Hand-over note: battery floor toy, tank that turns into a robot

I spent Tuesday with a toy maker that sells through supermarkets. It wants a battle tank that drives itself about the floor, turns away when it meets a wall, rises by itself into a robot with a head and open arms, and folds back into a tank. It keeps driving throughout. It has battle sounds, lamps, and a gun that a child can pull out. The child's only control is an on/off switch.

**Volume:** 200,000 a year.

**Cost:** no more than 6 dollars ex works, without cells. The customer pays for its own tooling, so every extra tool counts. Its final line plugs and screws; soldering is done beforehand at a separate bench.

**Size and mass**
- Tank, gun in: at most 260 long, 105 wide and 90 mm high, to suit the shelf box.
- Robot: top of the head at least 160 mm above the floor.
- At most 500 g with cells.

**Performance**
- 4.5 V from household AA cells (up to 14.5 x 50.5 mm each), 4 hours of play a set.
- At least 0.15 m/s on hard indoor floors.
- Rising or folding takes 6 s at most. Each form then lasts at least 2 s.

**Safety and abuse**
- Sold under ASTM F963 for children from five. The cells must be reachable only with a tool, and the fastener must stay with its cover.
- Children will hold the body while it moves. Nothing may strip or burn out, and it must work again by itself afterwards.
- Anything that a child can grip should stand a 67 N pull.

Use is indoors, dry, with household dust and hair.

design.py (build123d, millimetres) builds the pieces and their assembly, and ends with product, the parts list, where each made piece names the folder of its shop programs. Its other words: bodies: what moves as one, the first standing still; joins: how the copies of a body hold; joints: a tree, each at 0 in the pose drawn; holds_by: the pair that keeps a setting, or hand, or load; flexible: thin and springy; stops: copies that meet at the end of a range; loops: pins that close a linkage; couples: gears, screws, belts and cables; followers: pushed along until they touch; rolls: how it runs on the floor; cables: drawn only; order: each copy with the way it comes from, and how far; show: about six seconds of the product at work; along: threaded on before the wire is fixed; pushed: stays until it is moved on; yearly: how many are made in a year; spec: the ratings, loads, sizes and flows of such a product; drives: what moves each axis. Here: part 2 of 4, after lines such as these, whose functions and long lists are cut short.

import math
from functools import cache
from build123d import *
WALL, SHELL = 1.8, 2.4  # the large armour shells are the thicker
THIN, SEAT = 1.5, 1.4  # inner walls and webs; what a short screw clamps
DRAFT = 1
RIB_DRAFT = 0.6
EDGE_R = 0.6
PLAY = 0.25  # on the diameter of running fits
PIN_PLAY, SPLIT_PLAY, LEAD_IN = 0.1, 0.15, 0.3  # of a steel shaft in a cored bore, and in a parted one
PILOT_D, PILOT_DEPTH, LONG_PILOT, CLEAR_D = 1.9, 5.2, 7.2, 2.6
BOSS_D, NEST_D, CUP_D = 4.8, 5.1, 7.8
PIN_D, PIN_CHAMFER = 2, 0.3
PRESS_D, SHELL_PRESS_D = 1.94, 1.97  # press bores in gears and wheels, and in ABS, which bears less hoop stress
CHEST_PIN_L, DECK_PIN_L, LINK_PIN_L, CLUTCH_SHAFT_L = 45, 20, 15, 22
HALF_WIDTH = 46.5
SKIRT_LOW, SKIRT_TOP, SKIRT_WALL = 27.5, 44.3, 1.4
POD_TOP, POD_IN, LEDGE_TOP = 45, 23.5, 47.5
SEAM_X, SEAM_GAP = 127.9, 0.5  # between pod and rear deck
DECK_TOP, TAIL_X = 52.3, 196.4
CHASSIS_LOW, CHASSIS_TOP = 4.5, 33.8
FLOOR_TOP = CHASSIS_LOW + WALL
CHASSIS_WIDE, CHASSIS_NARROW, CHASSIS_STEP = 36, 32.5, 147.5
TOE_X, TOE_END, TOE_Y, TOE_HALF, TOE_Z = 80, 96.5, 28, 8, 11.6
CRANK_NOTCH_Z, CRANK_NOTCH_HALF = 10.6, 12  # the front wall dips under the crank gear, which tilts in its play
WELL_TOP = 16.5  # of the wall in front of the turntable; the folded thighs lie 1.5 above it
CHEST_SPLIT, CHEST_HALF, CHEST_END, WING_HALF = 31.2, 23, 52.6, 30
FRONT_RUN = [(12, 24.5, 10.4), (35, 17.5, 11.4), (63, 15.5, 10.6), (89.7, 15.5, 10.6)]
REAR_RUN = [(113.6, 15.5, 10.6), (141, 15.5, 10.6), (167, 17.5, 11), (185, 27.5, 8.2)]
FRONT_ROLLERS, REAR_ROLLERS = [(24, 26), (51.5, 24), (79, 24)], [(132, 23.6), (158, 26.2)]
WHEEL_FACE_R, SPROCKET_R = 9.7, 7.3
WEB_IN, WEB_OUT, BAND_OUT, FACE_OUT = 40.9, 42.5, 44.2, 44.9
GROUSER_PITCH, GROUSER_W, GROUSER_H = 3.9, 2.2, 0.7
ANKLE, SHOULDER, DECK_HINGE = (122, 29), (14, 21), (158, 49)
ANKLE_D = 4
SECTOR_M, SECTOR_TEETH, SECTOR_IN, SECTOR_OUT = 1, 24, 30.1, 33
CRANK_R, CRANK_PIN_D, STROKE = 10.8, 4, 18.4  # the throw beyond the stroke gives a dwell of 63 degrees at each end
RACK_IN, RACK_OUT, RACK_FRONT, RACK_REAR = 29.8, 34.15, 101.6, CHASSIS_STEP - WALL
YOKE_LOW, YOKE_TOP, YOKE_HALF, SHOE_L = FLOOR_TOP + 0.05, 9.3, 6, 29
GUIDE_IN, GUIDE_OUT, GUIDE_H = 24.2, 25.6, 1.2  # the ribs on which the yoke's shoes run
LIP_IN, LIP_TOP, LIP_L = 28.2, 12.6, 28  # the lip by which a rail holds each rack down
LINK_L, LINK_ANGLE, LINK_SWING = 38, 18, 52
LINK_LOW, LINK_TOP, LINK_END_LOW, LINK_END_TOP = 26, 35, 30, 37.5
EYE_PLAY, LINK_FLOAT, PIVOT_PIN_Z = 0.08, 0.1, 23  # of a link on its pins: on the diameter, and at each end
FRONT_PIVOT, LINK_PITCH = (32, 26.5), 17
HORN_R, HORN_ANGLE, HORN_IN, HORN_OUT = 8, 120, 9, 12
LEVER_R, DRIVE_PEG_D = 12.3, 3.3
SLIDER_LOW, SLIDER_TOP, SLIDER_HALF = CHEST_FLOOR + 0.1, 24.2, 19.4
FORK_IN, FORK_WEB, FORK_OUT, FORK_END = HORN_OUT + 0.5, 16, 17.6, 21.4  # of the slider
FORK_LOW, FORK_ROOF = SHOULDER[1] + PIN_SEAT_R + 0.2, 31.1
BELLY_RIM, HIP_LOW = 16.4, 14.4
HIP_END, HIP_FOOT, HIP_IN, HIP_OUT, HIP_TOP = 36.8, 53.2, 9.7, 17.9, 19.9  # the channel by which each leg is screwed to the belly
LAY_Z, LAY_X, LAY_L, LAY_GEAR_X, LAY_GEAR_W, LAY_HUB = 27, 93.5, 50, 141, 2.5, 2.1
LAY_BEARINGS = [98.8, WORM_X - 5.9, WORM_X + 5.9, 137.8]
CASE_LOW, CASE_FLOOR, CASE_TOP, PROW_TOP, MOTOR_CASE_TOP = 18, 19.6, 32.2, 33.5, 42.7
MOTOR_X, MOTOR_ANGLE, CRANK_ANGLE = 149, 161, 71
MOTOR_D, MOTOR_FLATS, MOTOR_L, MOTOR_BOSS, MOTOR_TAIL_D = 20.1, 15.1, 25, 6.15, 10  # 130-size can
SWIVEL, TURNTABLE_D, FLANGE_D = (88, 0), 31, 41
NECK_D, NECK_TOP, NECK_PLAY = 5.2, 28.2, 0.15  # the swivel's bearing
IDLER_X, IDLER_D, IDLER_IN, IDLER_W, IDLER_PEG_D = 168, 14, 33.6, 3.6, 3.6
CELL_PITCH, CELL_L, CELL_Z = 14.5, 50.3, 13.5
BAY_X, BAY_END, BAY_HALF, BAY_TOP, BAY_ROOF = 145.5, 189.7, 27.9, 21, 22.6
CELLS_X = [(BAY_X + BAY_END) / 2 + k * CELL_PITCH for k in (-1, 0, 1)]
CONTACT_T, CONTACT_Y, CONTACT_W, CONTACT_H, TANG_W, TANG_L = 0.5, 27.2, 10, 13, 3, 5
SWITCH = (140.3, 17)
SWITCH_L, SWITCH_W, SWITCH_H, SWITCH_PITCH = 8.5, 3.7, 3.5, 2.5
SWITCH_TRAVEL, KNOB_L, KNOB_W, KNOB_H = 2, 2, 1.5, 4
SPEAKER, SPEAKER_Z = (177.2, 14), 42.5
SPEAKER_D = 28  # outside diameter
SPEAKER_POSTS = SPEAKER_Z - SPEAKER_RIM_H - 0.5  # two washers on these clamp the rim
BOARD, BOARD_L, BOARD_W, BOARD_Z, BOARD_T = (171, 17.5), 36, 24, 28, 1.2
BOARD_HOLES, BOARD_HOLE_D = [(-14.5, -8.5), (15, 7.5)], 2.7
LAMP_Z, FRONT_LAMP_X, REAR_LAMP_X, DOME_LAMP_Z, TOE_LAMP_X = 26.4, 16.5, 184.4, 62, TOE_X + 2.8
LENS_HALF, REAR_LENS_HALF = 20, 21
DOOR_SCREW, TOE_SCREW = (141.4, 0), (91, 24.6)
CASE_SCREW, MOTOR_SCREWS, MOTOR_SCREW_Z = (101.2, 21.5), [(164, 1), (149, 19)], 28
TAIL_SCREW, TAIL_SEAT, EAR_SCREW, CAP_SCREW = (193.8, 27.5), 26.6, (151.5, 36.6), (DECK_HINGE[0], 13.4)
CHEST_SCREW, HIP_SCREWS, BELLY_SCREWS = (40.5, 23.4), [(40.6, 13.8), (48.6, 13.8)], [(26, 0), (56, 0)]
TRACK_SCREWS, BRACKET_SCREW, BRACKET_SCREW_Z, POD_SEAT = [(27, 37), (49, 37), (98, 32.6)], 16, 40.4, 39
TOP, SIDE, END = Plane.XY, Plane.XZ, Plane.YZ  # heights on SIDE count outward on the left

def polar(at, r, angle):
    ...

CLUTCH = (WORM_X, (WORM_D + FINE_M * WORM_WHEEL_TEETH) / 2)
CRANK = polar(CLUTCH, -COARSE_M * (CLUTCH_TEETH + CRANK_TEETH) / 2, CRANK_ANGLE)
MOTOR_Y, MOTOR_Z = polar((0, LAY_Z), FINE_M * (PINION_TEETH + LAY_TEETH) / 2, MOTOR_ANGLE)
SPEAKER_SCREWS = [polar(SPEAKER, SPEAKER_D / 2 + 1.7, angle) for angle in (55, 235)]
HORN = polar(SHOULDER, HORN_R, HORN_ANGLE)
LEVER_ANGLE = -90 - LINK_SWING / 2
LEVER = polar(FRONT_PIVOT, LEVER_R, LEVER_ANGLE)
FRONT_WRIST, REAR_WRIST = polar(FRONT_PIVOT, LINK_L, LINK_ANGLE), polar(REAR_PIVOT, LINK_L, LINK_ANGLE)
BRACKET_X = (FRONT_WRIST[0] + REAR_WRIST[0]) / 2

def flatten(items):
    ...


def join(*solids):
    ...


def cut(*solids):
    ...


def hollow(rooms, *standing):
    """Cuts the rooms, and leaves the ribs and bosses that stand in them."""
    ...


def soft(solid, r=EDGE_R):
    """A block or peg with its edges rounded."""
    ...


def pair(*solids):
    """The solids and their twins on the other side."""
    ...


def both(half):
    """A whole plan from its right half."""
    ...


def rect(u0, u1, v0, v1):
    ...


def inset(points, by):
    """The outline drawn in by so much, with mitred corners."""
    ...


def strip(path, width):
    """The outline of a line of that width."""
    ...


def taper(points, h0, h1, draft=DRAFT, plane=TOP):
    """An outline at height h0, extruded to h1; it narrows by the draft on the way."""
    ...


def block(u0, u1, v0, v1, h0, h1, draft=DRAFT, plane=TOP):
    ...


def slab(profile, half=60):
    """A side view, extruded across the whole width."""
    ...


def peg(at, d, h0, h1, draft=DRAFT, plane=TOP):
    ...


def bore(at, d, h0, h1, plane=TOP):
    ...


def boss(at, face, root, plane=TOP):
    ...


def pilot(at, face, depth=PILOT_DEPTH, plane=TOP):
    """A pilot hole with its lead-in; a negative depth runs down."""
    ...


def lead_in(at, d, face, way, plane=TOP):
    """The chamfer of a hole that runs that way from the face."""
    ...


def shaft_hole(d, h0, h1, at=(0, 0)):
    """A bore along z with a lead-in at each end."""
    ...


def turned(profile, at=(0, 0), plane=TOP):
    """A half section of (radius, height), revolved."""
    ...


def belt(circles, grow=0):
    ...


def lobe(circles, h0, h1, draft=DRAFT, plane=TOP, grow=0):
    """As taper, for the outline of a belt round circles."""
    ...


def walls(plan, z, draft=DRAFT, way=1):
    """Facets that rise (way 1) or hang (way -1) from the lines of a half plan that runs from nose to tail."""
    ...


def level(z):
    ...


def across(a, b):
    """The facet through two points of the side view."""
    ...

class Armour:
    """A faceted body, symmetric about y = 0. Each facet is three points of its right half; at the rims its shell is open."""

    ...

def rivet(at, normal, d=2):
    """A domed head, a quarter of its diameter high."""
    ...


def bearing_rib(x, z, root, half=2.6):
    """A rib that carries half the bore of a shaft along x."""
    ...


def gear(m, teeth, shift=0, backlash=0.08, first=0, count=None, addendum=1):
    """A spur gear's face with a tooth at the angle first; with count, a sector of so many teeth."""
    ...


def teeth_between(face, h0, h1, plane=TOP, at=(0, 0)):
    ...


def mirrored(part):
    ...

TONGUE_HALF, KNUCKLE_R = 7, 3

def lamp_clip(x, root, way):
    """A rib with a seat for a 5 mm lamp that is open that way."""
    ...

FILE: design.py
# Track pods and rear tracks; each is built for the left side


def track_band(run, inner, shown):
    """Band, grousers and web of a dummy track, open toward the hull; grousers stand where shown(x, z) holds."""
    path, grousers = belt(run), []
    for k in range(int(path.length / GROUSER_PITCH)):
        at, way = path.position_at(k * GROUSER_PITCH / path.length), path.tangent_at(k * GROUSER_PITCH / path.length)
        corners = [at + way * (along * GROUSER_W / 2) + Vector(way.Y, -way.X) * high for along, high in ((-1.2, -0.5), (1.2, -0.5), (0.75, GROUSER_H), (-0.75, GROUSER_H))]
        if shown(at.X, at.Y):
            grousers.append(taper([(c.X, c.Y) for c in corners], BAND_OUT, inner, -RIB_DRAFT, SIDE))
    join(lobe(run, BAND_OUT, inner, -RIB_DRAFT, SIDE), grousers)
    cut(lobe(run, WEB_IN, inner - 1, -RIB_DRAFT, SIDE, -2.3), lobe(run, WEB_OUT, BAND_OUT + 1, -3, SIDE, -2.2), [bore(at, 2 * min(r - 1.9, WHEEL_FACE_R - 0.9), WEB_OUT, BAND_OUT + 1, SIDE) for *at, r in run])


def wheel_face(at, r=WHEEL_FACE_R):
    """Rim, dished ring, spokes and hub."""
    low, ringed = WEB_OUT - 0.3, r == WHEEL_FACE_R
    rim, hub = [(r - 1.5, low), (r + 0.5, low), (r, FACE_OUT), (r - 1, FACE_OUT)], [(0, low), (2.2, low), (1.9, 44.2), (0.8, 44.2), (0.7, 43.6), (0, 43.6)]
    rings = [turned(section, at, SIDE) for section in [rim, hub] + [[(4.6, low), (7, low), (6.7, 44.2), (4.8, 43.7)]] * ringed]
    return rings + [taper(strip([polar(at, 1.6, a), polar(at, 5.2 if ringed else r - 0.8, a)], 1.1), low, WEB_OUT + 0.6, 3, SIDE) for a in range(30, 360, 60)]


def sprocket_teeth(at, r, angles):
    return [taper(strip([polar(at, r - 0.6, a), polar(at, r + 0.6, a)], 1.6), WEB_OUT, FACE_OUT - 0.1, 3, SIDE) for a in angles]


def roller(at):
    return turned([(2.4, WEB_OUT - 0.3), (3.8, WEB_OUT - 0.3), (3.5, 43.8), (2.5, 43.8)], at, SIDE)


@cache
def make_front_track_left():
    inner = POD_IN + 0.7
    with BuildPart() as track:
        track_band(FRONT_RUN, inner, lambda x, z: z < 24 or x < 6 and z < 31)
        join([wheel_face(at[:2]) for at in FRONT_RUN], sprocket_teeth(FRONT_RUN[0][:2], WHEEL_FACE_R - 0.1, range(160, 270, 22)))
        join([[roller(at), peg(at, 2.4, WEB_OUT - 0.3, 43.4, 5, SIDE)] for at in FRONT_ROLLERS])
        # the band narrows toward the tail, to pass the hips and the toes
        cut(block(17, 110, 21.5, 45, inner - 1, WEB_IN, RIB_DRAFT, SIDE), block(26, 110, 0, 30, inner - 1, 29.6, RIB_DRAFT, SIDE), block(57, 110, 0, 30, inner - 1, 40.2, RIB_DRAFT, SIDE))
        # screw ears behind the skirt, and room for the link bracket
        cut(block(56, 91.5, 27.9, 40, 39, 47, 0, SIDE), taper([(56, 27), (75, 25), (75, 40), (56, 40)], WEB_OUT, 47, 0, SIDE))
        join(taper([(21, 30), (55, 27), (55, 41.6), (21, 41.6)], WEB_IN, WEB_OUT, 0, SIDE), taper([(92.5, 23), (99.5, 18), (102.4, 29), (102.4, 37), (92.5, 37)], WEB_IN, WEB_OUT, 0, SIDE))
        join([peg(at, CUP_D, POD_SEAT, WEB_IN + 0.5, -3, SIDE) for at in TRACK_SCREWS])
        cut([[peg(at, NEST_D, POD_SEAT + SEAT, 47, -DRAFT, SIDE), bore(at, CLEAR_D, 38, 41, SIDE)] for at in TRACK_SCREWS])
    return track.part


def make_front_track_right():
    return mirrored(make_front_track_left())


REAR_TRACK_IN, IDLER_POCKET, HOUSING_LOW = CHASSIS_NARROW + 0.6, IDLER_D / 2 + 0.7, 2.4


@cache
def make_rear_track_left():
    inner, pocket, housing = REAR_TRACK_IN, IDLER_POCKET, IDLER_IN + IDLER_W + 0.4
    *wheels, sprocket = (at[:2] for at in REAR_RUN)
    with BuildPart() as track:
        track_band(REAR_RUN, inner, lambda x, z: z < 23 or x > 188 and z < 33)
        join([wheel_face(at) for at in wheels], wheel_face(sprocket, SPROCKET_R), sprocket_teeth(sprocket, SPROCKET_R, range(-150, 100, 30)), [roller(at) for at in REAR_ROLLERS])
        front, rear = IDLER_X - pocket - THIN, IDLER_X + pocket + THIN
        join(taper([(front, HOUSING_LOW), (rear, HOUSING_LOW), (rear, 12.9), (171, 8), (front, 7)], inner, housing + THIN, DRAFT, SIDE))
        # room for the idler, the wide part of the chassis and the deck's screw
        cut(block(IDLER_X - pocket, IDLER_X + pocket, 0, 17, inner - 1, housing, RIB_DRAFT, SIDE), block(95, CHASSIS_STEP + 0.8, 0, 40, inner - 1, CHASSIS_WIDE + 0.6, RIB_DRAFT, SIDE))
        cut(block(CHASSIS_STEP - 1, EAR_SCREW[0] + 3.9, 0, 40, inner - 1, 40.3, RIB_DRAFT, SIDE), [[bore(at, CLEAR_D, 40, 44, SIDE), peg(at, 4.6, WEB_IN + SEAT, 46, -DRAFT, SIDE)] for at in REAR_ROLLERS])
    return track.part


def make_rear_track_right():
    return mirrored(make_rear_track_left())


POD_END = SEAM_X - SEAM_GAP
POD_TOP_LINE = [(0, 32.6), (0.3, 36.5), (24, POD_TOP), (POD_END, POD_TOP)]
POD_ROOF = Armour((60, 30), [across(*POD_TOP_LINE[1:3]), level(POD_TOP)], [])
LEDGE = Armour((100, 30), [level(LEDGE_TOP)], [])
LEDGE_RAMP, LEDGE_OUT = (88, 96), 44.6
RIVET_ROWS = (29.6, 35.4, 41.4)


def side_rivets(spots, lean=0):
    return [rivet((x, -HALF_WIDTH + (z - SKIRT_LOW) * lean, z), (0, -1, 0), 2.2) for x, z in spots]


@cache
def make_pod_skirt_left():
    inside, (ramp, ledge) = HALF_WIDTH - SKIRT_WALL, LEDGE_RAMP
    room = [(-3, 20), (135, 20), (135, POD_TOP - WALL), (24.3, POD_TOP - WALL), (2.1, 35.3), (2, 32.6), (-3, 32.6)]
    left = lambda points: [(x, -y) for x, y in points]
    with BuildPart() as skirt:
        with BuildSketch(SIDE.offset(POD_IN)):
            Polygon((12.5, SKIRT_LOW), (POD_END, SKIRT_LOW), *POD_TOP_LINE[::-1], align=None)
        extrude(amount=HALF_WIDTH - POD_IN)
        fillet(skirt.edges().filter_by(lambda e: e.center().Z > 36.4 and e.center().X < 100 and e.center().Y < -30), EDGE_R)
        join(taper([(ramp - 3, POD_TOP - 1), (POD_END, POD_TOP - 1), (POD_END, LEDGE_TOP), (ledge, LEDGE_TOP)], 30, LEDGE_OUT, 0, SIDE))
        # fender with its crossed plate, lamp hood, hatch frame, grille and lids
        cross = [[(9, 31.3), (16.6, 38.7)], [(9, 38.7), (16.6, 31.3)]]
        join(POD_ROOF.plate(left(rect(1.2, 3.6, POD_IN + 0.6, 45.4)), 0.5), POD_ROOF.plate(left(rect(7, 18.6, 29.3, 40.7)), 0.4), [POD_ROOF.line(left(bar), 1) for bar in cross], soft(peg((12.8, -35), 2, 40, 43, 4)))
        join(POD_ROOF.plate(left(rect(28.4, 43.4, 26.8, 40.2)), 0.25), POD_ROOF.line(left([(54.4, 25.4), (84, 36.2)]), 0.5), LEDGE.line(left([(107, 38.3), (97.4, 38.3), (97.4, 43.5), (107, 43.5)]), 0.3, 0.8))
        join(soft(slab([(28.6, 44), (42.4, 44), (39.5, 46.8), (30, 48.4)]) & block(20, 50, -39.4, -27.8, 43, 49, 10)))
        cut(block(31.8, 37.6, -36.4, -30.8, 49, POD_TOP + 0.3, 6))
        frame = left([(50, 34.5), (52, 43), (57, 44.8), (70.5, 42.4), (71, 37.4), (58, 30), (53, 30.6)])
        join(POD_ROOF.plate(frame, 0.7), [POD_ROOF.line(left([(x, 38), (x, 44.4)]), 0.6, 1.6) for x in (76, 80, 84)], POD_ROOF.line(left([(25.2, POD_IN + 0.5), (25.2, 45.4)]), 0.25), POD_ROOF.line(left([(35, 40.6), (35, 45.4)]), 0.25))
        cut(taper(inset(frame, 2.9), POD_TOP + 1, POD_TOP + 0.05, 10))
        join(LEDGE.plate(left(rect(108, 119, 38, 43.8)), 0.4), LEDGE.plate(left(rect(121, 126, 38.4, 43.4)), 0.6), LEDGE.rivets(left([(100, 41), (104.5, 41)])))
        join(POD_ROOF.rivets(left([(6, 26), (6, 43.6), (21.5, 26), (21.5, 43.6), (27.4, 25.6), (27.4, 43.4), (32, 43), (38.5, 43), (45, 43), (45, 27)])))
        join([rivet((x, -y, POD_TOP + 0.7), (0, 0, 1), 1.5) for x, y in ((51.8, 35), (53.2, 41.8), (58, 43.2), (65, 41.9), (69.5, 39.6), (64, 35.2), (57, 31.7))])
        join(side_rivets([(x, z) for x in (27.6, 44.3, 59.8, 73.3, 88.6, 101.5) for z in RIVET_ROWS] + [(x, z) for x in (108, 123.7) for z in RIVET_ROWS[::2]] + [(22.7, 41), (8.8, 36.2)]))
        cut([taper(strip(seam, 1.2), HALF_WIDTH + 0.1, HALF_WIDTH - 0.3, 30, SIDE) for seam in ([(104.8, 27), (104.8, 43.6)], [(104.8, 39.2), (128, 39.2)], [(5.6, 36), (15, 27)])])
        # the inside, with bosses for the track and the link bracket
        ears = [(BRACKET_X + s * BRACKET_SCREW, BRACKET_SCREW_Z) for s in (-1, 1)]
        under_ledge = [(ramp - 1.4, 42), (135, 42), (135, LEDGE_TOP - WALL), (ledge + 0.3, LEDGE_TOP - WALL), (ramp - 1.4, 42.8)]
        bosses = [boss(at, POD_SEAT + SEAT, HALF_WIDTH, SIDE) for at in TRACK_SCREWS] + [lobe([(x, z, BOSS_D / 2), (x, LEDGE_TOP, 1)], POD_SEAT + SEAT, HALF_WIDTH, -RIB_DRAFT, SIDE) for x, z in ears]
        hollow([taper(room, inside, POD_IN - 1, -RIB_DRAFT, SIDE), taper(under_ledge, LEDGE_OUT - WALL, 29, -RIB_DRAFT, SIDE)], bosses)
        cut(taper(left([(CHEST_END, 20), (CHEST_END, POD_IN), (86, 35.7), (88, 36.3), (POD_END - 0.2, 36.3), (POD_END + 0.02, 47.5), (135, 47.5), (135, 20)]), 20, 50, 0))
        cut([pilot(at, POD_SEAT + SEAT, 5.1, SIDE) for at in TRACK_SCREWS + ears])
    return skirt.part


def make_pod_skirt_right():
    return mirrored(make_pod_skirt_left())


# Rear deck

TAIL_SLOPE = across((TAIL_X, 41), (188.6, DECK_TOP))
ENGINE_RAMP = [(SEAM_X - 1, LEDGE_TOP), (142, 48.4), (156, DECK_TOP)]
REAR_SKIRT = Armour((160, 36), [*walls([(SEAM_X, 0), (SEAM_X, HALF_WIDTH), (TAIL_X - 1.8, HALF_WIDTH), (TAIL_X, HALF_WIDTH - 1.8), (TAIL_X, 0)], SKIRT_LOW, RIB_DRAFT), level(SKIRT_TOP), across((TAIL_X + 0.3, 41), (194.4, SKIRT_TOP))], [level(SKIRT_LOW)])
ENGINE = Armour((160, 46), [*walls([(SEAM_X + 0.3, 0), (SEAM_X + 0.3, 45)], 42, RIB_DRAFT), ((130, 45.2, 44), (190, 45.2, 44), (130, 43, DECK_TOP)), TAIL_SLOPE, level(DECK_TOP)], [level(42)])
RAMPS = [Armour((140, 40), [across(*ends)], []) for ends in zip(ENGINE_RAMP, ENGINE_RAMP[1:])]
VENT_FLOOR, VENT_END = 47.2, 199.5
VENT_BOX = Armour((190, 40), [*walls([(178, 25), (VENT_END, 25), (VENT_END, 0)], CHASSIS_TOP), level(VENT_FLOOR), across((190.5, VENT_FLOOR), (VENT_END, 42))], [level(CHASSIS_TOP), across((178, 0), (178, 1))])
TAIL_LAMP_FACE = [(192, 50.2), (195, 44.6)]
TAIL_LAMP = Armour((190, 45), [across(*TAIL_LAMP_FACE)], [])
HINGE_CAP_TOP = DECK_HINGE[1] - KNUCKLE_R - 0.3
FENDER_X, FENDER_TOP, FENDER_IN, FENDER_OUT = 104, 33.4, 34.5, 44.1


def engine_hollows(wall):
    """What is scooped out of the engine deck: the ramp beside the turret's plinth, and the well of the vents."""
    ramp = slab([*((x, z - wall) for x, z in ENGINE_RAMP), (160, DECK_TOP + 1.1 - wall), (160, 60), (SEAM_X - 1, 60)])
    plinth = taper(inset(both([(140, 17), (166, 24)]), 1.2 * wall), DECK_TOP + 0.5, 44, -35)
    well = taper(inset(both([(179, 15), (187, 22), (205, 22)]), -wall), DECK_TOP + 0.1, VENT_FLOOR - wall, 5)
    return [ramp - plinth, well]


def make_rear_deck():
    x, z = DECK_HINGE
    lean = math.tan(math.radians(RIB_DRAFT))
    with BuildPart() as deck:
        join(REAR_SKIRT.body(), ENGINE.body())
        cut(engine_hollows(0))
        join(VENT_BOX.body())
        # tail lamps, hatches, grille, treads, tow hooks, ribs, rivets and door seams
        lamp = slab([(189.4, 50.6), *TAIL_LAMP_FACE, (195.1, 42.4), (192.6, 44)]) & taper([(189, 30), (189, 35.6), (196, 39.4), (196, 26.2)], 42, 52, 3)
        join(pair(lamp - TAIL_LAMP.plate([(192.5, 29.7), (192.5, 35.9), (194.6, 37.2), (194.6, 28.4)], -0.5), [TAIL_LAMP.line([(193, y), (194.2, y)], 0.1, 0.9) for y in (30.7, 32.1, 33.5, 34.9)]))
        join(pair(soft(block(177, 185.5, 26.5, 37.5, DECK_TOP - 1, DECK_TOP + 1.2, 15)), [block(184, 187.6, y - 0.9, y + 0.9, DECK_TOP - 0.5, DECK_TOP + 1.6, 10) for y in (30, 34)], peg((180.6, 32), 4.6, DECK_TOP + 1, DECK_TOP + 1.9, 30)))
        join(pair(ENGINE.line([(177.8, 37), (177.8, 39.8), (186.6, 39.8), (186.6, 35.4)], 0.5), block(185.9, 187.1, 27.6, 34, DECK_TOP - 0.5, DECK_TOP + 1.1, 10), ENGINE.line([(177.4, 18), (185.4, 24.6)], 0.5),
                  ENGINE.line([(166.6, 12.6), (176.4, 3.2)], 0.4, 1), ENGINE.line([(164, 8.4), (164, 20)], 0.35, 1.4), RAMPS[0].line([(130.4, 37.6), (141.2, 29)], 0.4), [RAMPS[0].plate(rect(u, u + 1.8, 36, 39), 0.6) for u in (136.4, 139.6)]))
        join(VENT_BOX.line([(181.4, 0), (190, 0)], 0.5), pair([VENT_BOX.line([at, polar(at, 3, -49)], 0.6) for at in ((182, 16.6), (184.1, 18.4), (186.2, 20.2))]))
        join([ENGINE.line([(u, -14), (u, 14)], 0.3) for u in (166, 171.5, 177)], [ENGINE.line([(166, y), (177, y)], 0.25) for y in (-13.2, -8, -2.7, 2.7, 8, 13.2)])
        join(pair([ENGINE.line([(u, 33.5), (u, 41)], 0.4, 1.4) for u in (163, 167)], [RAMPS[1].plate(rect(u, u + 2, 36, 41.4), 0.7) for u in (143.6, 146.8, 150, 153.2)],
                  ENGINE.rivets([(159, 40), (173, 40), (187.2, 41.6), (173, 24), (187.2, 25.4)], 1.6), RAMPS[0].rivets([(132, 40.5), (138, 41)], 1.6)))
        join(pair(slab([(190.6, 46), (197.6, 42), (196.8, 45.6), (194.4, 47.8), (191.2, 48.4)]) & block(189, 199, 19.4, 21.8, 41.5, 49, 2), [block(VENT_END - 1.1, VENT_END + 0.5, y - 0.8, y + 0.8, CHASSIS_TOP, 41.4) for y in (6.4, 8.8, 19.4, 21.8)]))
        join(pair(side_rivets([(u, v) for u in (131, 143.3) for v in RIVET_ROWS] + [(u, v) for u in (134.4, 158, 173) for v in RIVET_ROWS[::2]] + [(177.5, 41.4), (177.5, 35.4), (189, 39.5), (191.6, 35.6), (149, 29.6), (167, 29.6)], lean)))
        cut(pair([taper(strip(seam, 1.3), HALF_WIDTH + 0.1, HALF_WIDTH - 0.4, 30, SIDE) for seam in ([(145.8, 27), (145.8, 43)], [(145.8, 39.2), (170, 39.2)], [(170, 27), (170, 43)])]))
        # the inside: hinge bearings, the speaker's ring seat and screw bosses
        bearings = pair(block(x - 3.2, x + 3.2, TONGUE_HALF + 0.3, TONGUE_HALF + 2.9, z, DECK_TOP, -DRAFT))
        bosses = pair(boss(CAP_SCREW, HINGE_CAP_TOP, 54), boss(TAIL_SCREW, CHASSIS_TOP, 54), boss(EAR_SCREW, CHASSIS_TOP, 54))
        r = SPEAKER_D / 2
        seats = [turned([(r - 1.1, 54), (r - 0.9, SPEAKER_POSTS), (r + 1.2, SPEAKER_POSTS), (r + 1.4, 54)], SPEAKER), [boss(at, SPEAKER_POSTS, 54) for at in SPEAKER_SCREWS]]
        hollow([REAR_SKIRT.room(SKIRT_WALL), ENGINE.room(SHELL).cut(*engine_hollows(SHELL)), VENT_BOX.room()], bearings, bosses, seats)
        cut(slab([(175.5, 26), (180, CHASSIS_TOP), (202, CHASSIS_TOP), (202, 26)]), block(120, 131, -34.3, 34.3, 26, 44.5, RIB_DRAFT))
        cut(taper(both([(SEAM_X - 2, 36.2), (128.3, 36.2), (141.4, 25.4)]), 42, 55, -DRAFT), block(140, x + KNUCKLE_R + 0.7, -TONGUE_HALF - 0.3, TONGUE_HALF + 0.3, 45, 54, RIB_DRAFT))
        cut([block(192.8, 196.8, y - 0.95, y + 0.95, 48, 41, RIB_DRAFT) for y in (4.5 * (k - 3.5) for k in range(8))], pair([taper(strip([(181.4, y), (187.6, y * 1.25)], 1.6), 48, low, 2) for y, low in ((2.6, VENT_FLOOR - 0.8), (6.8, 44.5), (11, 44.5))]))
        # fenders over the rear tracks; their bevels lead the pods home, and their inner walls cap the ankle pegs
        bevel = taper([(FENDER_OUT - 1.5, FENDER_TOP + 0.1), (FENDER_OUT + 0.1, FENDER_TOP - 2), (FENDER_OUT + 0.1, FENDER_TOP + 0.1)], FENDER_X - 1, SEAM_X + 2, 0, END)
        join(pair(block(FENDER_X, SEAM_X + 1, FENDER_IN, FENDER_OUT, ANKLE[1], FENDER_TOP) - bevel))
        cut(pair(block(FENDER_X + THIN, SEAM_X + 3, 36.4, FENDER_OUT - THIN, ANKLE[1] - 1, FENDER_TOP - THIN), block(SEAM_X - 1, SEAM_X + 3, 30, 44.8, 26, ANKLE[1], 0)), bore(ANKLE, ANKLE_D + PLAY, -38, 38, SIDE))
        cut(bore(DECK_HINGE, PIN_D + PLAY, -10.6, 10.6, SIDE), pair(pilot(CAP_SCREW, HINGE_CAP_TOP), pilot(TAIL_SCREW, CHASSIS_TOP, 7), pilot(EAR_SCREW, CHASSIS_TOP, 14)))
        cut(peg(SPEAKER, SPEAKER_D + 0.3, SPEAKER_POSTS - 1, SPEAKER_Z), [pilot(at, SPEAKER_POSTS, 6.1) for at in SPEAKER_SCREWS])
    return deck.part


def make_rear_lens():
    """A ribbed face in the tail's window, and an apron on the wall under it."""
    half, wall, pitch = REAR_LENS_HALF, BAY_END + THIN + 0.35, 4.5
    with BuildPart() as lens:
        join(block(-half, half, 20, 27, wall, TAIL_X - 0.4, RIB_DRAFT, END), block(-half + 1, half - 1, 14.6, 21, wall, wall + 1.6, 3, END))
        cut(block(-half + 1.4, half - 1.4, 21.5, 28, wall - 1, TAIL_X - 1.9, RIB_DRAFT, END))
        join([block(y - 1.5, y + 1.5, 20.6, 26.4, TAIL_X - 0.5, TAIL_X + 0.7, 35, END) for y in (pitch * k for k in range(-4, 5))])
        join([block(y - 1.5, y + 1.5, 15.6, 19.6, wall + 1.5, wall + 2.5, 35, END) for y in (pitch * (k - 3.5) for k in range(8))])
    return lens.part


# The robot's body: belly, legs, links and slider

ORNAMENT, ORNAMENT_Z = (42, 0), 7
RIBCAGE = Armour((26, 13), [*walls([(17.6, 0), (17.6, 19), (20, 22.6), (28, 22.6), (35, 16), (35, 0)], BELLY_RIM, 3, -1), level(9), across((17.8, 12.6), (22, 9)), ((20, 22.4, 13), (28, 22.4, 13), (24, 13, 9))], [level(BELLY_RIM)])
WAIST = Armour((42, 13), [*walls([(28, 0), (28, 15), (38, 20), (51.5, 20), (53.6, 17.5), (53.6, 0)], BELLY_RIM, 3, -1), level(8.2), ((38, 19.8, 11), (51, 19.8, 11), (44, 17, 8.2))], [level(BELLY_RIM)])
PELVIS = Armour((57, 13), [*walls([(48, 0), (48, 9.2), (60, 9.2), (65.4, 7), (65.4, 0)], BELLY_RIM, 3, -1), level(8.8), across((59, 8.8), (65.3, 11.4))], [level(BELLY_RIM)])


def horn_side(out):
    """The room between the horns' inner face and so far out, on the left."""
    return block(0, 30, -out, -HORN_IN, 9, 34, RIB_DRAFT)

def hip_notch():
    return block(HIP_END - 0.2, 55, HIP_IN - 0.2, HIP_OUT + 0.2, HIP_LOW, BELLY_RIM + 1, -3)


def make_belly():
    """It lies face down under the chest."""
    root = [(13, 18), (18.4, 15), (22.8, 15), (22.8, BELLY_RIM), (16.6, 22.6)]
    with BuildPart() as belly:
        join(RIBCAGE.body(1), WAIST.body(1), PELVIS.body(), peg(ORNAMENT, 24, 10, ORNAMENT_Z, 15), soft(peg(ORNAMENT, 7, ORNAMENT_Z + 1, ORNAMENT_Z - 1.9, 3)))
        join(RIBCAGE.plate(both([(23, 6.4), (29, 8)]), 0.9, -1), pair(taper([(23, 9.6), (24, 13), (33, 13.6), (33, 10.4)], 10.2, 7.8, 15), PELVIS.plate(rect(59.8, 64.2, 0.7, 5.4), 0.5, -1)))
        # bosses, notches for the hips, and the shoulder knuckles with the horns that push the slider
        ribs = pair(block(16, 23, -HORN_OUT, -HORN_IN, 9, 20, RIB_DRAFT))
        hollow([RIBCAGE.room(THIN), WAIST.room(THIN), PELVIS.room(THIN), peg(ORNAMENT, 19, 12, ORNAMENT_Z + THIN, 15), peg(ORNAMENT, 4, 9, ORNAMENT_Z - 0.4, 3)], ribs, pair([boss(at, HIP_LOW, 8) for at in HIP_SCREWS]), [boss(at, BELLY_RIM, 8) for at in BELLY_SCREWS])
        horn = lobe([(*SHOULDER, 3.2), (*HORN, 2.4)], 8, 13, 0, SIDE) + taper(root, 8, 13, 0, SIDE)
        join(pair(horn & horn_side(HORN_OUT), bore(HORN, DRIVE_PEG_D, HORN_IN + 1, 15.6, SIDE)))
        cut(bore(SHOULDER, PIN_D + PLAY, -14, 14, SIDE), lead_in(SHOULDER, PIN_D + PLAY, HORN_OUT - 0.1, -1, SIDE))
        cut(pair([pilot(at, HIP_LOW, -5.1) for at in HIP_SCREWS], hip_notch()), [pilot(at, BELLY_RIM, -PILOT_DEPTH) for at in BELLY_SCREWS])
    return belly.part


def make_belly_back():
    plan = both([(17.7, 8.4), (23.6, 8.4), (23.6, 12.6), (17.7, 12.6), (17.7, 19), (20, 22.5), (28, 22.5), (33.2, 17.6), (HIP_END - 0.4, 19), (HIP_END - 0.4, 9.1), (60, 9.1), (65.3, 7)])
    with BuildPart() as back:
        with BuildSketch(TOP.offset(BELLY_RIM)):
            Polygon(*plan[::-1], align=None)
            with Locations(*BELLY_SCREWS):
                Circle(CLEAR_D / 2, mode=Mode.SUBTRACT)
        extrude(amount=SEAT)
    return back.part


def make_ornament():
    """A toothed ring on the belly's boss; its face looks down."""
    with BuildPart() as ring:
        join(turned([(3.6, 0), (10.6, 0), (10.4, -2), (8.6, -2), (8.2, -1.3), (5, -1.3), (4.6, -1.8), (3.6, -1.8)]))
        join([taper(strip([polar((0, 0), 9.4, a), polar((0, 0), 12.3, a)], w), 0, -1.7, 5) for a, w in ((0, 4.4), (70, 3), (-70, 3), (125, 3.4), (-125, 3.4), (180, 9))])
    return ring.part


LEG_Y = 17.8
LEG_BACK = [(54, 25), (112, 38.6)]
THIGH = Armour((70, 24), [*walls([(54.2, 0), (54.2, 4.6), (60, 7.4), (80, 8), (86, 6.4), (86, 0)], 32, 2, -1), across((58, HIP_LOW), (68.5, 18)), across((68.5, 18), (84, 18.4)), level(HIP_LOW),
                          ((62, 7.2, 20.6), (80, 7.7, 22.6), (80, 4, 18.3)), across((83.6, 18.4), (86, 21.4))], [across(*LEG_BACK)])
KNEE = Armour((88, 27), [*walls([(81, 0), (81, 6.8), (97, 6.8), (97, 0)], 35, 2, -1), level(20.4), ((84, 6.4, 24), (92, 6.4, 25.6), (88, 3, 20.4)), across((91, 20.4), (94.4, 25.4))], [across(*LEG_BACK)])
SHIN = Armour((102, 32), [*walls([(91, 0), (91, 6.5), (106, 7.8), (112, 6.6), (112, 0)], 38, 2, -1), level(25.4), ((94, 6.4, 28.4), (106, 7.4, 29), (100, 4, 25.4))], [across(*LEG_BACK)])


def strut_side(out):
    """The room between the left strut's inner face and so far out."""
    return block(96, 138, -out, -SECTOR_IN, 40, 14, RIB_DRAFT)


def hip_channel():
    """The inside of the left leg's hip lug."""
    return block(HIP_END - 1, 58.5, THIN - HIP_OUT, -HIP_IN - THIN, BELLY_RIM, 30, -RIB_DRAFT)


@cache
def make_leg_left():
    """Thigh, knee and shin are open at the back; a strut carries the toothed sector and the ankle peg."""
    (x0, z0), (x1, z1) = LEG_BACK
    hip, *back = [(x, z0 + (x - x0) * (z1 - z0) / (x1 - x0)) for x in (60, 99, 109)]
    shift, bridge = Pos(0, -LEG_Y, 0), [*back, *((x, z - 2.6) for x, z in back[::-1])]
    with BuildPart() as leg:
        join([shift * limb.body(0.9) for limb in (THIGH, KNEE, SHIN)])
        join([shift * s for s in flatten([THIGH.rivets([(x, y) for x in (75, 81) for y in (-2.2, 2.2)], 1.4, -1), KNEE.plate(rect(86.4, 90, -1, 1), 0.5, -1), THIGH.plate(both([(59.6, 1.2), (63, 3.4), (67.6, 3.4)]), 0.6, -1), SHIN.plate(rect(98, 109, -2.6, 2.6), 0.4, -1)])])
        # hip lug, whose flanges run on into the thigh
        join(block(HIP_END, 61, -HIP_OUT, -HIP_IN, HIP_LOW, 27, -RIB_DRAFT) & slab([(30, HIP_LOW), (58, HIP_LOW), (hip[0], HIP_LOW + 0.8), hip, (x0, z0), (HIP_FOOT, HIP_TOP), (30, HIP_TOP)]))
        join(taper(bridge, LEG_Y + 6, SECTOR_IN + 1, 0, SIDE))
        hollow([shift * limb.room(THIN) for limb in (THIGH, KNEE, SHIN)], slab([(50, 14), (66, 14), (66, 19), (hip[0], 24), (50, 24)]) & block(50, 67, -HIP_OUT, THIN - HIP_OUT, 25, HIP_LOW, -RIB_DRAFT))
        cut(hip_channel(), [bore((x, -y), CLEAR_D, 13, 17) for x, y in HIP_SCREWS])
        strut = taper([*back, (ANKLE[0] + 3, ANKLE[1] + 4), (ANKLE[0] - 2, ANKLE[1] - 5), (back[0][0], 30.6)], 28, SECTOR_OUT, 0, SIDE)
        sector = teeth_between(gear(SECTOR_M, SECTOR_TEETH, 0, 0.2, 255, 9, 0.95), 28, SECTOR_OUT, SIDE, ANKLE)
        join(sector.fuse(strut, bore(ANKLE, 12, 28, SECTOR_OUT, SIDE)) & strut_side(40), peg(ANKLE, ANKLE_D, 34.1, 36.3, 0, SIDE), peg(ANKLE, 7, SECTOR_OUT, 34.1, 10, SIDE))
    return leg.part


def make_leg_right():
    return mirrored(make_leg_left())


def link(path):
    """An H-section link from its eye at the origin to its eye on the x axis; it steps up once it is clear of the chest."""
    under = slab([(12, LINK_LOW), (21, LINK_END_LOW), (45, LINK_END_LOW), (45, 20), (12, 20)])
    over = slab([(-15, LINK_TOP), (12, LINK_TOP), (21, LINK_END_TOP), (21, 40), (-15, 40)])
    channel = strip([polar((0, 0), 3, math.degrees(math.atan2(path[1][1], path[1][0]))), *path[1:-1], (LINK_L - 3.2, 0)], 1.6)
    join(taper(strip(path, 4.3), LINK_END_TOP, LINK_LOW, RIB_DRAFT), peg((0, 0), 5, LINK_END_TOP, LINK_LOW, RIB_DRAFT), peg((LINK_L, 0), 5.4, LINK_END_TOP, LINK_LOW, RIB_DRAFT))
    cut(under, over, taper(channel, LINK_END_TOP, LINK_END_LOW + 3, 2), taper(channel, LINK_LOW, LINK_END_LOW + 1.4, 2))
    cut(shaft_hole(PIN_D + EYE_PLAY, LINK_LOW, LINK_TOP), shaft_hole(PIN_D + EYE_PLAY, LINK_END_LOW, LINK_END_TOP, (LINK_L, 0)))


def make_rear_link():
    with BuildPart() as part:
        link([(0, 0), (LINK_L, 0)])
    return part.part


@cache
def make_front_link_right():
    tip = polar((0, 0), LEVER_R, LEVER_ANGLE - LINK_ANGLE)
    with BuildPart() as part:
        link([(0, 0), (7, 2.8), (14, 2.8), (19, 0), (LINK_L, 0)])
        # the lever and its peg
        join(lobe([(0, 0, 2.1), (*tip, 2.4)], LINK_TOP, LINK_LOW, RIB_DRAFT) - bore((0, 0), 3.4, 25, 36), peg(tip, 4.4, LINK_LOW, SLIDER_TOP + 0.2), bore(tip, DRIVE_PEG_D, 25, SLIDER_LOW + 0.1))
        cut(lobe([(*polar((0, 0), 3.8, LEVER_ANGLE - LINK_ANGLE), 0.8), (*tip, 0.95)], LINK_TOP, LINK_LOW + WALL))
    return part.part


def make_front_link_left():
    return mirrored(make_front_link_right())


BRACKET_TOP, BRACKET_EAR_IN = POD_TOP - WALL - 0.05, 37
BRACKET_LOW, BRACKET_HALF, BRACKET_JAW, BRACKET_THROAT = BRACKET_TOP - LINK_PIN_L, LINK_PITCH / 2 + 3.4, LINK_END_TOP + LINK_FLOAT, 41.4


def bracket_pin_holes():
    r, mouth = SHELL_PRESS_D / 2, SHELL_PRESS_D / 2 + LEAD_IN + 0.1
    section = [(0, BRACKET_LOW - 9), (mouth, BRACKET_LOW - 9), (mouth, BRACKET_LOW - 0.1), (r, BRACKET_LOW + LEAD_IN), (r, BRACKET_TOP + 1), (0, BRACKET_TOP + 1)]
    return [turned(section, (s * LINK_PITCH / 2, -FRONT_WRIST[1])) for s in (-1, 1)]


def make_pod_bracket():
    """About its middle; a channel for the two link eyes. Its back bears on the skirt and its top on the roof, and its upper jaw runs on into two screw ears."""
    half, inner, back, jaw = BRACKET_HALF, FRONT_WRIST[1] - 2.8, HALF_WIDTH - SKIRT_WALL - 0.05, BRACKET_JAW
    ear_end = BRACKET_SCREW + 2.9
    with BuildPart() as bracket:
        join([block(-half, half, BRACKET_LOW, BRACKET_TOP, POD_SEAT, end, RIB_DRAFT, SIDE) for end in (inner, back)])
        join([block(-ear_end, ear_end, jaw + 0.1, BRACKET_TOP, POD_SEAT, end, RIB_DRAFT, SIDE) for end in (BRACKET_EAR_IN, POD_SEAT + SEAT)])
        cut(block(-half - 1, half + 1, LINK_END_LOW - LINK_FLOAT, jaw, BRACKET_THROAT, inner - 1, -RIB_DRAFT, SIDE))
        # pockets between ribs keep the walls even
        cut(block(-5.6, 5.6, jaw + THIN, BRACKET_TOP - THIN, inner - 0.1, BRACKET_THROAT, DRAFT, SIDE))
        cut([block(u0, u1, BRACKET_LOW + THIN, BRACKET_TOP - THIN, back + 0.1, 43, DRAFT, SIDE) for u0, u1 in ((THIN - half, -4.2), (-2.8, 2.8), (4.2, half - THIN))])
        cut([bore((s * BRACKET_SCREW, BRACKET_SCREW_Z), CLEAR_D, 36, 42, SIDE) for s in (-1, 1)], bracket_pin_holes())
    return bracket.part


def make_arm_slider():
    """Two pockets take the horns' pegs, two slots the levers'; its forks pass over the shoulder pin's seats, and the chest's rear wall ends its travel."""
    slot = (DRIVE_PEG_D + PLAY) / 2
    front, rear, arm_top = HORN[0] - slot - 1.7, HORN[0] + slot + 2, FORK_LOW + 1.7
    fork = [(front, FORK_LOW), (23.4, FORK_LOW), (23.4, arm_top), (rear, arm_top), (rear - 0.1, FORK_ROOF + THIN), (front + 0.1, FORK_ROOF + THIN)]
    with BuildPart() as slider:
        join(taper(both([(23.4, FORK_IN), (FORK_END, FORK_IN), (FORK_END, FORK_OUT), (22.4, SLIDER_HALF), (39.6, SLIDER_HALF)]), SLIDER_LOW, SLIDER_TOP, 0))
        arm = taper(fork, 11, 19, 0, SIDE) + taper([(rear - 1, arm_top), (23.4, arm_top), (rear - 1, 29)], FORK_WEB, 19, 0, SIDE)
        join(pair(arm & block(0, 30, -FORK_OUT, -FORK_IN, FORK_LOW, 34, RIB_DRAFT)))
        cut(pair(block(HORN[0] - slot, HORN[0] + slot, 11, FORK_WEB, FORK_ROOF, 21, -RIB_DRAFT), block(LEVER[0] - slot, LEVER[0] + slot, 12.4, 17.5, 21, 25, 0)))
    return slider.part


def make_wire_clip():
    """A saddle that hangs from the turret deck and holds three pairs of wires side by side."""
    with BuildPart() as clip:
        join(block(-2.5, 2.5, -4, 4, 0, -3), block(-2.5, 2.5, -7, 7, 0, -1.2))
        cut(block(-3, 3, -2.7, 2.7, 0, -1.8, 3))
    return clip.part


def make_hinge_cap():
    x, z = DECK_HINGE
    with BuildPart() as cap:
        join(lobe([(x, -CAP_SCREW[1], 3.4), (x, CAP_SCREW[1], 3.4)], HINGE_CAP_TOP - SEAT, HINGE_CAP_TOP, 3), pair(block(x - 3.2, x + 3.2, TONGUE_HALF + 0.3, 10.6, HINGE_CAP_TOP - 0.5, z)))
        cut(bore(DECK_HINGE, PIN_D + PLAY, -11, 11, SIDE), pair(bore(CAP_SCREW, CLEAR_D, 43, 47)))
    return cap.part


# Base

CELL_SIDES = (1, -1, 1)  # where each cell's plus pole lies
TANGS = [(CELLS_X[0], 1), (CELLS_X[2], -1), (CELLS_X[0], -1), (CELLS_X[1], -1), (CELLS_X[1], 1), (CELLS_X[2], 1)]  # x and side: the two ends, then the bridges
DOOR_TABS, DOOR_EAR = (-14, 14), 7.6  # y of the two hooks; half width of the screw's ear
TOE_SEAT, CASE_SEAT, DOOR_TOP = 6.8, 13.5, CHASSIS_LOW + THIN
PLATES = [*((x, s, 1) for x, s in TANGS[:2]), *((CELLS_X[1] + s * CELL_PITCH / 2, s, 2) for s in (-1, 1))]  # x, side and cells of each contact
DOOR_NECK_D, DOOR_NECK_L, DOOR_SCREW_L = 1.6, 3, 8  # the screw cuts its way through the door once, and then hangs in it by its neck


def make_chassis():
    toe_in, rear, lean = TOE_Y - TOE_HALF, BAY_END + THIN, math.tan(math.radians(RIB_DRAFT))
    plan = both([(104.3, 7.5), (97, toe_in), (TOE_X, toe_in), (TOE_X, CHASSIS_WIDE), (CHASSIS_STEP, CHASSIS_WIDE), (CHASSIS_STEP, CHASSIS_NARROW), (rear, CHASSIS_NARROW)])
    sheer = [(70, TOE_Z), (TOE_END + 0.2, TOE_Z), (TOE_END + 0.6, 19), (FENDER_X, ANKLE[1]), (143, ANKLE[1]), (147, CHASSIS_TOP), (200, CHASSIS_TOP), (200, 40), (70, 40)]
    tail_low, tail_half = 20, CHASSIS_NARROW + (20 - CHASSIS_LOW) * lean
    with BuildPart() as chassis:
        join(taper(plan, CHASSIS_LOW, CHASSIS_TOP, -RIB_DRAFT), block(180, TAIL_X - 0.2, -tail_half, tail_half, tail_low, CHASSIS_TOP, -RIB_DRAFT), block(TAIL_X - 1, 198.2, -24, 24, 27.2, CHASSIS_TOP, -RIB_DRAFT))
        # the inside: columns for the tail screws
        columns = pair(block(190, 197, TAIL_SCREW[1] - 3.8, 32, TAIL_SEAT + THIN, 19, -RIB_DRAFT), lobe([(*TAIL_SCREW, 2.8), (TAIL_SCREW[0], 32, 2.8)], 35, TAIL_SEAT, -RIB_DRAFT))
        hollow([taper(inset(plan, WALL), FLOOR_TOP, 35, -RIB_DRAFT), block(180, TAIL_X - 0.2 - WALL, WALL - tail_half, tail_half - WALL, tail_low + 1.6, 35, -RIB_DRAFT), block(190, 196.6, -22.2, 22.2, 28.8, 35, -RIB_DRAFT)], columns)
        cut(slab(sheer), block(90, 110, -27, 27, TOE_Z, 40, -RIB_DRAFT), pair(bore((TOE_Y, TOE_Z), 3.16, TOE_X - 1, TOE_X + 3, END)), bore(ANKLE, ANKLE_D + PLAY, -38, 38, SIDE))
        cut(block(100, 110, -CRANK_NOTCH_HALF, CRANK_NOTCH_HALF, CRANK_NOTCH_Z, TOE_Z + 1, -RIB_DRAFT))
        # a wall from toe to toe keeps hair off the turntable; its ends stay under the toe caps
        well = taper(strip(both([(81, 20.7), (76.5, 17), (70.5, 7)]), THIN), CHASSIS_LOW, WELL_TOP, RIB_DRAFT)
        join(well - block(TOE_X - 0.3, TOE_X + 4, -25, 25, TOE_Z - 0.1, 20, 0))
        # battery bay with its door seat, door lugs, and the contacts' rails and slots
        x = DOOR_SCREW[0]
        join(block(BAY_X - THIN, rear - 0.1, -BAY_HALF - THIN, BAY_HALF + THIN, FLOOR_TOP - 0.5, BAY_ROOF, RIB_DRAFT), block(x - 4.2, BAY_X - 0.5, -DOOR_EAR - 2.6, DOOR_EAR + 2.6, FLOOR_TOP - 0.5, DOOR_TOP + 2), lobe([(*DOOR_SCREW, BOSS_D / 2), (BAY_X - 1.2, 0, 0.9)], 12.6, 7, -RIB_DRAFT))
        cut(block(BAY_X, BAY_END, -BAY_HALF, BAY_HALF, CHASSIS_LOW, BAY_TOP, RIB_DRAFT), block(x - 3, BAY_X + 1, -DOOR_EAR - 0.3, DOOR_EAR + 0.3, CHASSIS_LOW - 0.1, DOOR_TOP))
        cut(pilot(DOOR_SCREW, DOOR_TOP, LONG_PILOT))
        for middle, s, cells in PLATES:
            half, (y0, y1) = (CONTACT_W + (cells - 1) * CELL_PITCH) / 2, sorted((s * (CONTACT_Y - 1), s * (BAY_HALF + 0.3)))
            join([block(u - 1.1, u + 1.1, y0, y1, DOOR_TOP + 2.4, BAY_TOP + 0.5, -RIB_DRAFT) for u in (middle - half, middle + half)])
            cut(block(middle - half - 0.1, middle + half + 0.1, *sorted((s * (CONTACT_Y - 0.04), s * (CONTACT_Y + CONTACT_T + 0.04))), DOOR_TOP, BAY_TOP, 0))
        for y in DOOR_TABS:
            cut(block(BAY_END - 3, BAY_END + 0.3, y - 3.3, y + 3.3, BAY_ROOF + 0.1, CHASSIS_LOW + 1.2, RIB_DRAFT))
            join(block(BAY_END - 1.6, BAY_END + 0.5, y - 3, y + 3, CHASSIS_LOW, CHASSIS_LOW + 1.2, 0))
        cut([block(x - TANG_W / 2 + 0.04, x + TANG_W / 2 - 0.04, s * CONTACT_Y, s * (CONTACT_Y + CONTACT_T), BAY_TOP - 0.1, BAY_ROOF + 0.1, 0) for x, s in TANGS])
        cut(block(rear + 0.25, 200, -REAR_LENS_HALF - 0.3, REAR_LENS_HALF + 0.3, 19, 27.2, RIB_DRAFT))
        # switch pocket, lamp clip, the yoke's ribs, the racks' stops, posts, screw cups and ears
        x, y = SWITCH
        join(block(x - 3.3, BAY_X - 1, y - 5.7, y + 5.7, FLOOR_TOP - 0.5, 8.6), block(140.6, BAY_X - 1, -17.4, -16, CASE_LOW, FLOOR_TOP - 0.5, -RIB_DRAFT), lamp_clip(REAR_LAMP_X + 1.9, BAY_ROOF - 0.5, 1))
        for width, length, low in ((SWITCH_W + 0.2, SWITCH_L + 0.2, FLOOR_TOP), (KNOB_W + 1, KNOB_L + SWITCH_TRAVEL + 1, 4)):
            cut(block(x - width / 2, x + width / 2, y - length / 2, y + length / 2, low, 10, 0))
        join(pair(block(95.5, BAY_X - 1, GUIDE_IN, GUIDE_OUT, FLOOR_TOP - 0.5, FLOOR_TOP + GUIDE_H, 0), block(TOE_X + 1, RACK_FRONT - STROKE, RACK_IN + 0.8, CHASSIS_WIDE - 1, FLOOR_TOP - 0.5, YOKE_TOP, 0)))
        posts = [*((at, MOTOR_SCREW_Z) for at in MOTOR_SCREWS), *(((BOARD[0] + u, BOARD[1] + v), BOARD_Z) for u, v in BOARD_HOLES)]
        join([boss(at, z, BAY_ROOF - 0.5) for at, z in posts], pair(peg(CASE_SCREW, CUP_D, CASE_LOW, FLOOR_TOP - 0.5, -RIB_DRAFT), peg(TOE_SCREW, CUP_D, TOE_SEAT + SEAT, FLOOR_TOP - 0.5, -DRAFT)))
        join(pair(lobe([(*EAR_SCREW, 3.2), (EAR_SCREW[0], 34.6, 3.2)], CHASSIS_TOP, CHASSIS_TOP - THIN, 2) & block(140, 160, 32, 45, 30, 35, 0), block(CHASSIS_STEP - 1, EAR_SCREW[0], 32, 36.2, CHASSIS_TOP, CHASSIS_TOP - THIN, 2)))
        x, y = TAIL_SCREW
        cut([pilot(at, z, -PILOT_DEPTH) for at, z in posts])
        cut(pair(peg(CASE_SCREW, NEST_D, CASE_SEAT, 4, -RIB_DRAFT), peg(CASE_SCREW, NEST_D, CASE_SEAT + THIN, 19, -DRAFT), bore(CASE_SCREW, CLEAR_D, 13, 16), peg(TOE_SCREW, NEST_D, TOE_SEAT, 4, -DRAFT), bore(TOE_SCREW, CLEAR_D, 6, 9),
                 lobe([(x, y, 2.3), (x + 4, y, 2.3)], TAIL_SEAT, 19, -RIB_DRAFT), peg(TAIL_SCREW, CLEAR_D, TAIL_SEAT, 36, -RIB_DRAFT), bore(EAR_SCREW, CLEAR_D, 30, 35)))
        # stubs for the idlers and bosses for the rear tracks
        hub, flanks = (IDLER_X, IDLER_D / 2), list(zip(REAR_ROLLERS, (CHASSIS_WIDE, CHASSIS_NARROW)))
        join(pair(peg(hub, 4.8, CHASSIS_NARROW - 0.5, IDLER_IN - 0.1, 5, SIDE), peg(hub, IDLER_PEG_D, CHASSIS_NARROW, IDLER_IN + IDLER_W + 0.2, RIB_DRAFT, SIDE), [boss(at, WEB_IN, side, SIDE) for at, side in flanks]))
        cut(pair([pilot(at, WEB_IN, side - WEB_IN - 0.2, SIDE) for at, side in flanks]))
    return chassis.part


def make_battery_door():
    low, high = CHASSIS_LOW, CHASSIS_LOW + THIN
    with BuildPart() as door:
        join(block(BAY_X + 0.25, BAY_END - 0.25, -BAY_HALF + 0.25, BAY_HALF - 0.25, low, high), block(DOOR_SCREW[0] - 2.7, BAY_X + 2, -DOOR_EAR, DOOR_EAR, low, high))
        join([block(x - 0.6, x + 0.6, -24, 24, high - 0.5, high + 3) for x in (CELLS_X[1] + s * CELL_PITCH / 2 for s in (-1, 1))])  # ribs between the cells
        for y in DOOR_TABS:
            cut(block(BAY_END - 1.9, BAY_END, y - 3.3, y + 3.3, low - 1, high + 1, 0))
            join(block(BAY_END - 3.6, BAY_END - 0.3, y - 2.8, y + 2.8, low + 1.3, low + 2.5))
        cut(bore(DOOR_SCREW, PILOT_D, 4, 7), [block(x, x + 1.2, -8, 8, low - 0.1, low + 0.4, 15) for x in (150, 152.6, 155.2)])
    return door.part


TOE = Armour((88, 14), [*walls([(TOE_X, 0), (TOE_X, TOE_HALF), (TOE_END, TOE_HALF), (TOE_END, 0)], TOE_Z, 3), level(15.4), ((80, 7.8, 13.4), (90, 7.8, 13.4), (80, 4.6, 15.4))], [level(TOE_Z)])


@cache
def make_toe_cap_right():
    """About the toe's middle line."""
    screw = (TOE_SCREW[0], TOE_SCREW[1] - TOE_Y)
    with BuildPart() as cap:
        join(TOE.body(), block(TOE_X + 0.8, 91, -2, 2, 14.6, 16.4, 10), block(90.4, TOE_END - 0.4, -7.3, 7.3, 13, 16.4, 5), slab([(TOE_X + 0.6, 13), (TOE_END - 0.3, 13), (TOE_END - 0.5, 18), (TOE_X + 1.2, 15.4)]) & block(70, 100, 6, 7.7, 12, 19, 2))
        cut(TOE.room(1.4), bore((0, TOE_Z), 3.16, TOE_X - 1, TOE_X + 3, END))
        # boss, and a way for the wires and the rack
        cut(block(TOE_END - 3, TOE_END + 1, -2.6, RACK_OUT - TOE_Y + 0.5, TOE_Z - 1, 14, 2))
        join(boss(screw, TOE_SEAT + SEAT, 14.6))
        cut(pilot(screw, TOE_SEAT + SEAT))
    return cap.part


def make_toe_cap_left():
    return mirrored(make_toe_cap_right())


CASE_PLAN = [(96, 0), (96, 9), (104, 26.5), (114, 29.5), (146, 29.5), (146, 0)]
SPINE_PLAN = [(92, 0), (92, 9.3), (142, 9.3), (142, 0)]
PROW_PLAN = [(78, 0), (78, 4.2), (83.8, 10), (95, 10), (99, 6), (99, 0)]
CASE_END, SHELF = BAY_X - THIN - 0.3, BAY_ROOF + THIN
APRON = Armour((120, 22), [*walls(CASE_PLAN, CASE_FLOOR), level(24.4), ((96.1, 9, 22.4), (104, 26.4, 22.4), (100, 13, 24.4))], [level(CASE_FLOOR)])
HUMP = Armour((130, 26), [*walls([(113.7, 0), (113.7, 24), (118, 29.3), (145.8, 29.3), (145.8, 0)], CASE_FLOOR), level(CASE_TOP - 0.8)], [level(CASE_FLOOR)])
SPINE = Armour((110, 26), [*walls(SPINE_PLAN, CASE_FLOOR), level(CASE_TOP), ((90, 9.1, 29.2), (130, 9.1, 29.2), (90, 5.6, CASE_TOP))], [level(CASE_FLOOR)])
PROW = Armour((88, 26), [*walls(PROW_PLAN, CASE_FLOOR), level(PROW_TOP), *walls(inset(both(PROW_PLAN[1:-1]), 0.2)[-1:] + inset(both(PROW_PLAN[1:-1]), 0.2)[:5], PROW_TOP - 1.2, 45)], [level(CASE_FLOOR)])
MOTOR_END = MOTOR_X + MOTOR_L
MOTOR_RIBS = (MOTOR_X + 4, MOTOR_END - 8)


def make_gearbox_base():
    riser = [(141.5, CASE_FLOOR), (CASE_END, CASE_FLOOR), (CASE_END + 0.1, BAY_ROOF), (MOTOR_X, BAY_ROOF), (MOTOR_X, SHELF), (141.8, SHELF)]
    rail_front, rail_out = RACK_REAR - 2.3 - LIP_L - STROKE + 0.5, RACK_IN - 0.3
    with BuildPart() as base:
        join(taper(both([*PROW_PLAN[1:3], (96.4, 10), CASE_PLAN[2], (rail_front, 26.5), (rail_front, rail_out), (139.4, rail_out), (139.4, 20.6), (CASE_END, 20.6)]), CASE_FLOOR, CASE_LOW, 2), pair(peg(CASE_SCREW, 8.6, CASE_FLOOR, CASE_LOW, 2)))
        cut(block(LAY_GEAR_X - 0.7, 150, -12.6, 12.6, 17, 21, 0), turned([(4, CASE_LOW), (4.4, CASE_LOW + 0.4), (TURNTABLE_D / 2, CASE_LOW + 0.4), (TURNTABLE_D / 2 + 0.4, CASE_LOW)], SWIVEL))  # clear of the drum's roof
        # motor shelf and cradle; the rear wall stays under the motor's tags
        join(slab(riser) & block(130, 160, -20.4, -14.3, CASE_FLOOR - 1, SHELF), block(MOTOR_X - 2, MOTOR_END + 1.8, MOTOR_Y - 9.6, MOTOR_Y + 9.6, BAY_ROOF, SHELF))
        join([block(x - 0.7, x + 0.7, MOTOR_Y - 6, MOTOR_Y + 6, SHELF - 0.5, MOTOR_Z - MOTOR_FLATS / 2 - 0.05) for x in MOTOR_RIBS])
        join(block(MOTOR_X - 1.5, MOTOR_X - 0.12, MOTOR_Y - 8, MOTOR_Y + 8, MOTOR_Z, SHELF - 0.5, -RIB_DRAFT), block(MOTOR_END + 0.2, MOTOR_END + 1.6, MOTOR_Y - 7, MOTOR_Y + 7, MOTOR_Z - 1.4, SHELF - 0.5, -RIB_DRAFT))
        cut(bore((MOTOR_Y, MOTOR_Z), MOTOR_BOSS + 0.05, MOTOR_X - 3, MOTOR_X + 1, END), bore((MOTOR_Y, MOTOR_Z), MOTOR_TAIL_D + 0.2, MOTOR_END - 1, MOTOR_END + 3, END))
        # bearings and ribs above; crank post, the rails over racks and yoke, and a post over the switch below
        join([bearing_rib(x, LAY_Z, CASE_FLOOR - 0.5) for x in LAY_BEARINGS], peg(SWIVEL, 8.6, NECK_TOP + 0.15, CASE_FLOOR - 0.5, -DRAFT), peg(CLUTCH, 11.2, CASE_FLOOR - 0.5, 21))
        join(pair(block(SWIVEL[0] + 2, LAY_BEARINGS[-1] + 0.5, 2.4, 3.9, CASE_FLOOR - 0.5, 22.8)))
        join(turned([(0, 12.2), (2.47, 12.2), (2.5, 14.4), (3.47, 14.4), (3.5, 17.2), (5, 17.2), (6, CASE_LOW + 0.1), (0, CASE_LOW + 0.1)], CRANK))
        join(pair(block(rail_front + 0.2, 139, rail_out - 1.7, rail_out - 0.1, CASE_LOW + 0.5, LIP_TOP + 0.15, RIB_DRAFT), block(107, 136.6, GUIDE_IN - 1.7, GUIDE_IN - 0.1, CASE_LOW + 0.5, YOKE_TOP + 0.25, RIB_DRAFT)))
        x, y = SWITCH
        join(block(x - 1.6, x + 1.6, y - 4.4, y - 3.2, CASE_LOW + 0.5, FLOOR_TOP + SWITCH_H + 0.1, RIB_DRAFT))
        cut(bore((0, LAY_Z), PIN_D + SPLIT_PLAY, 97, 140, END), peg(SWIVEL, NECK_D + NECK_PLAY, CASE_LOW, NECK_TOP + 1, 0.5), lead_in(SWIVEL, NECK_D + NECK_PLAY, CASE_LOW, 1))
        cut(bore(CLUTCH, 7.8 + PLAY, 17, 22), lead_in(CLUTCH, 7.8 + PLAY, 21, -1), pilot(CRANK, 12.2, 8), pair(bore(CASE_SCREW, NEST_D, 17, 21)))
    return base.part
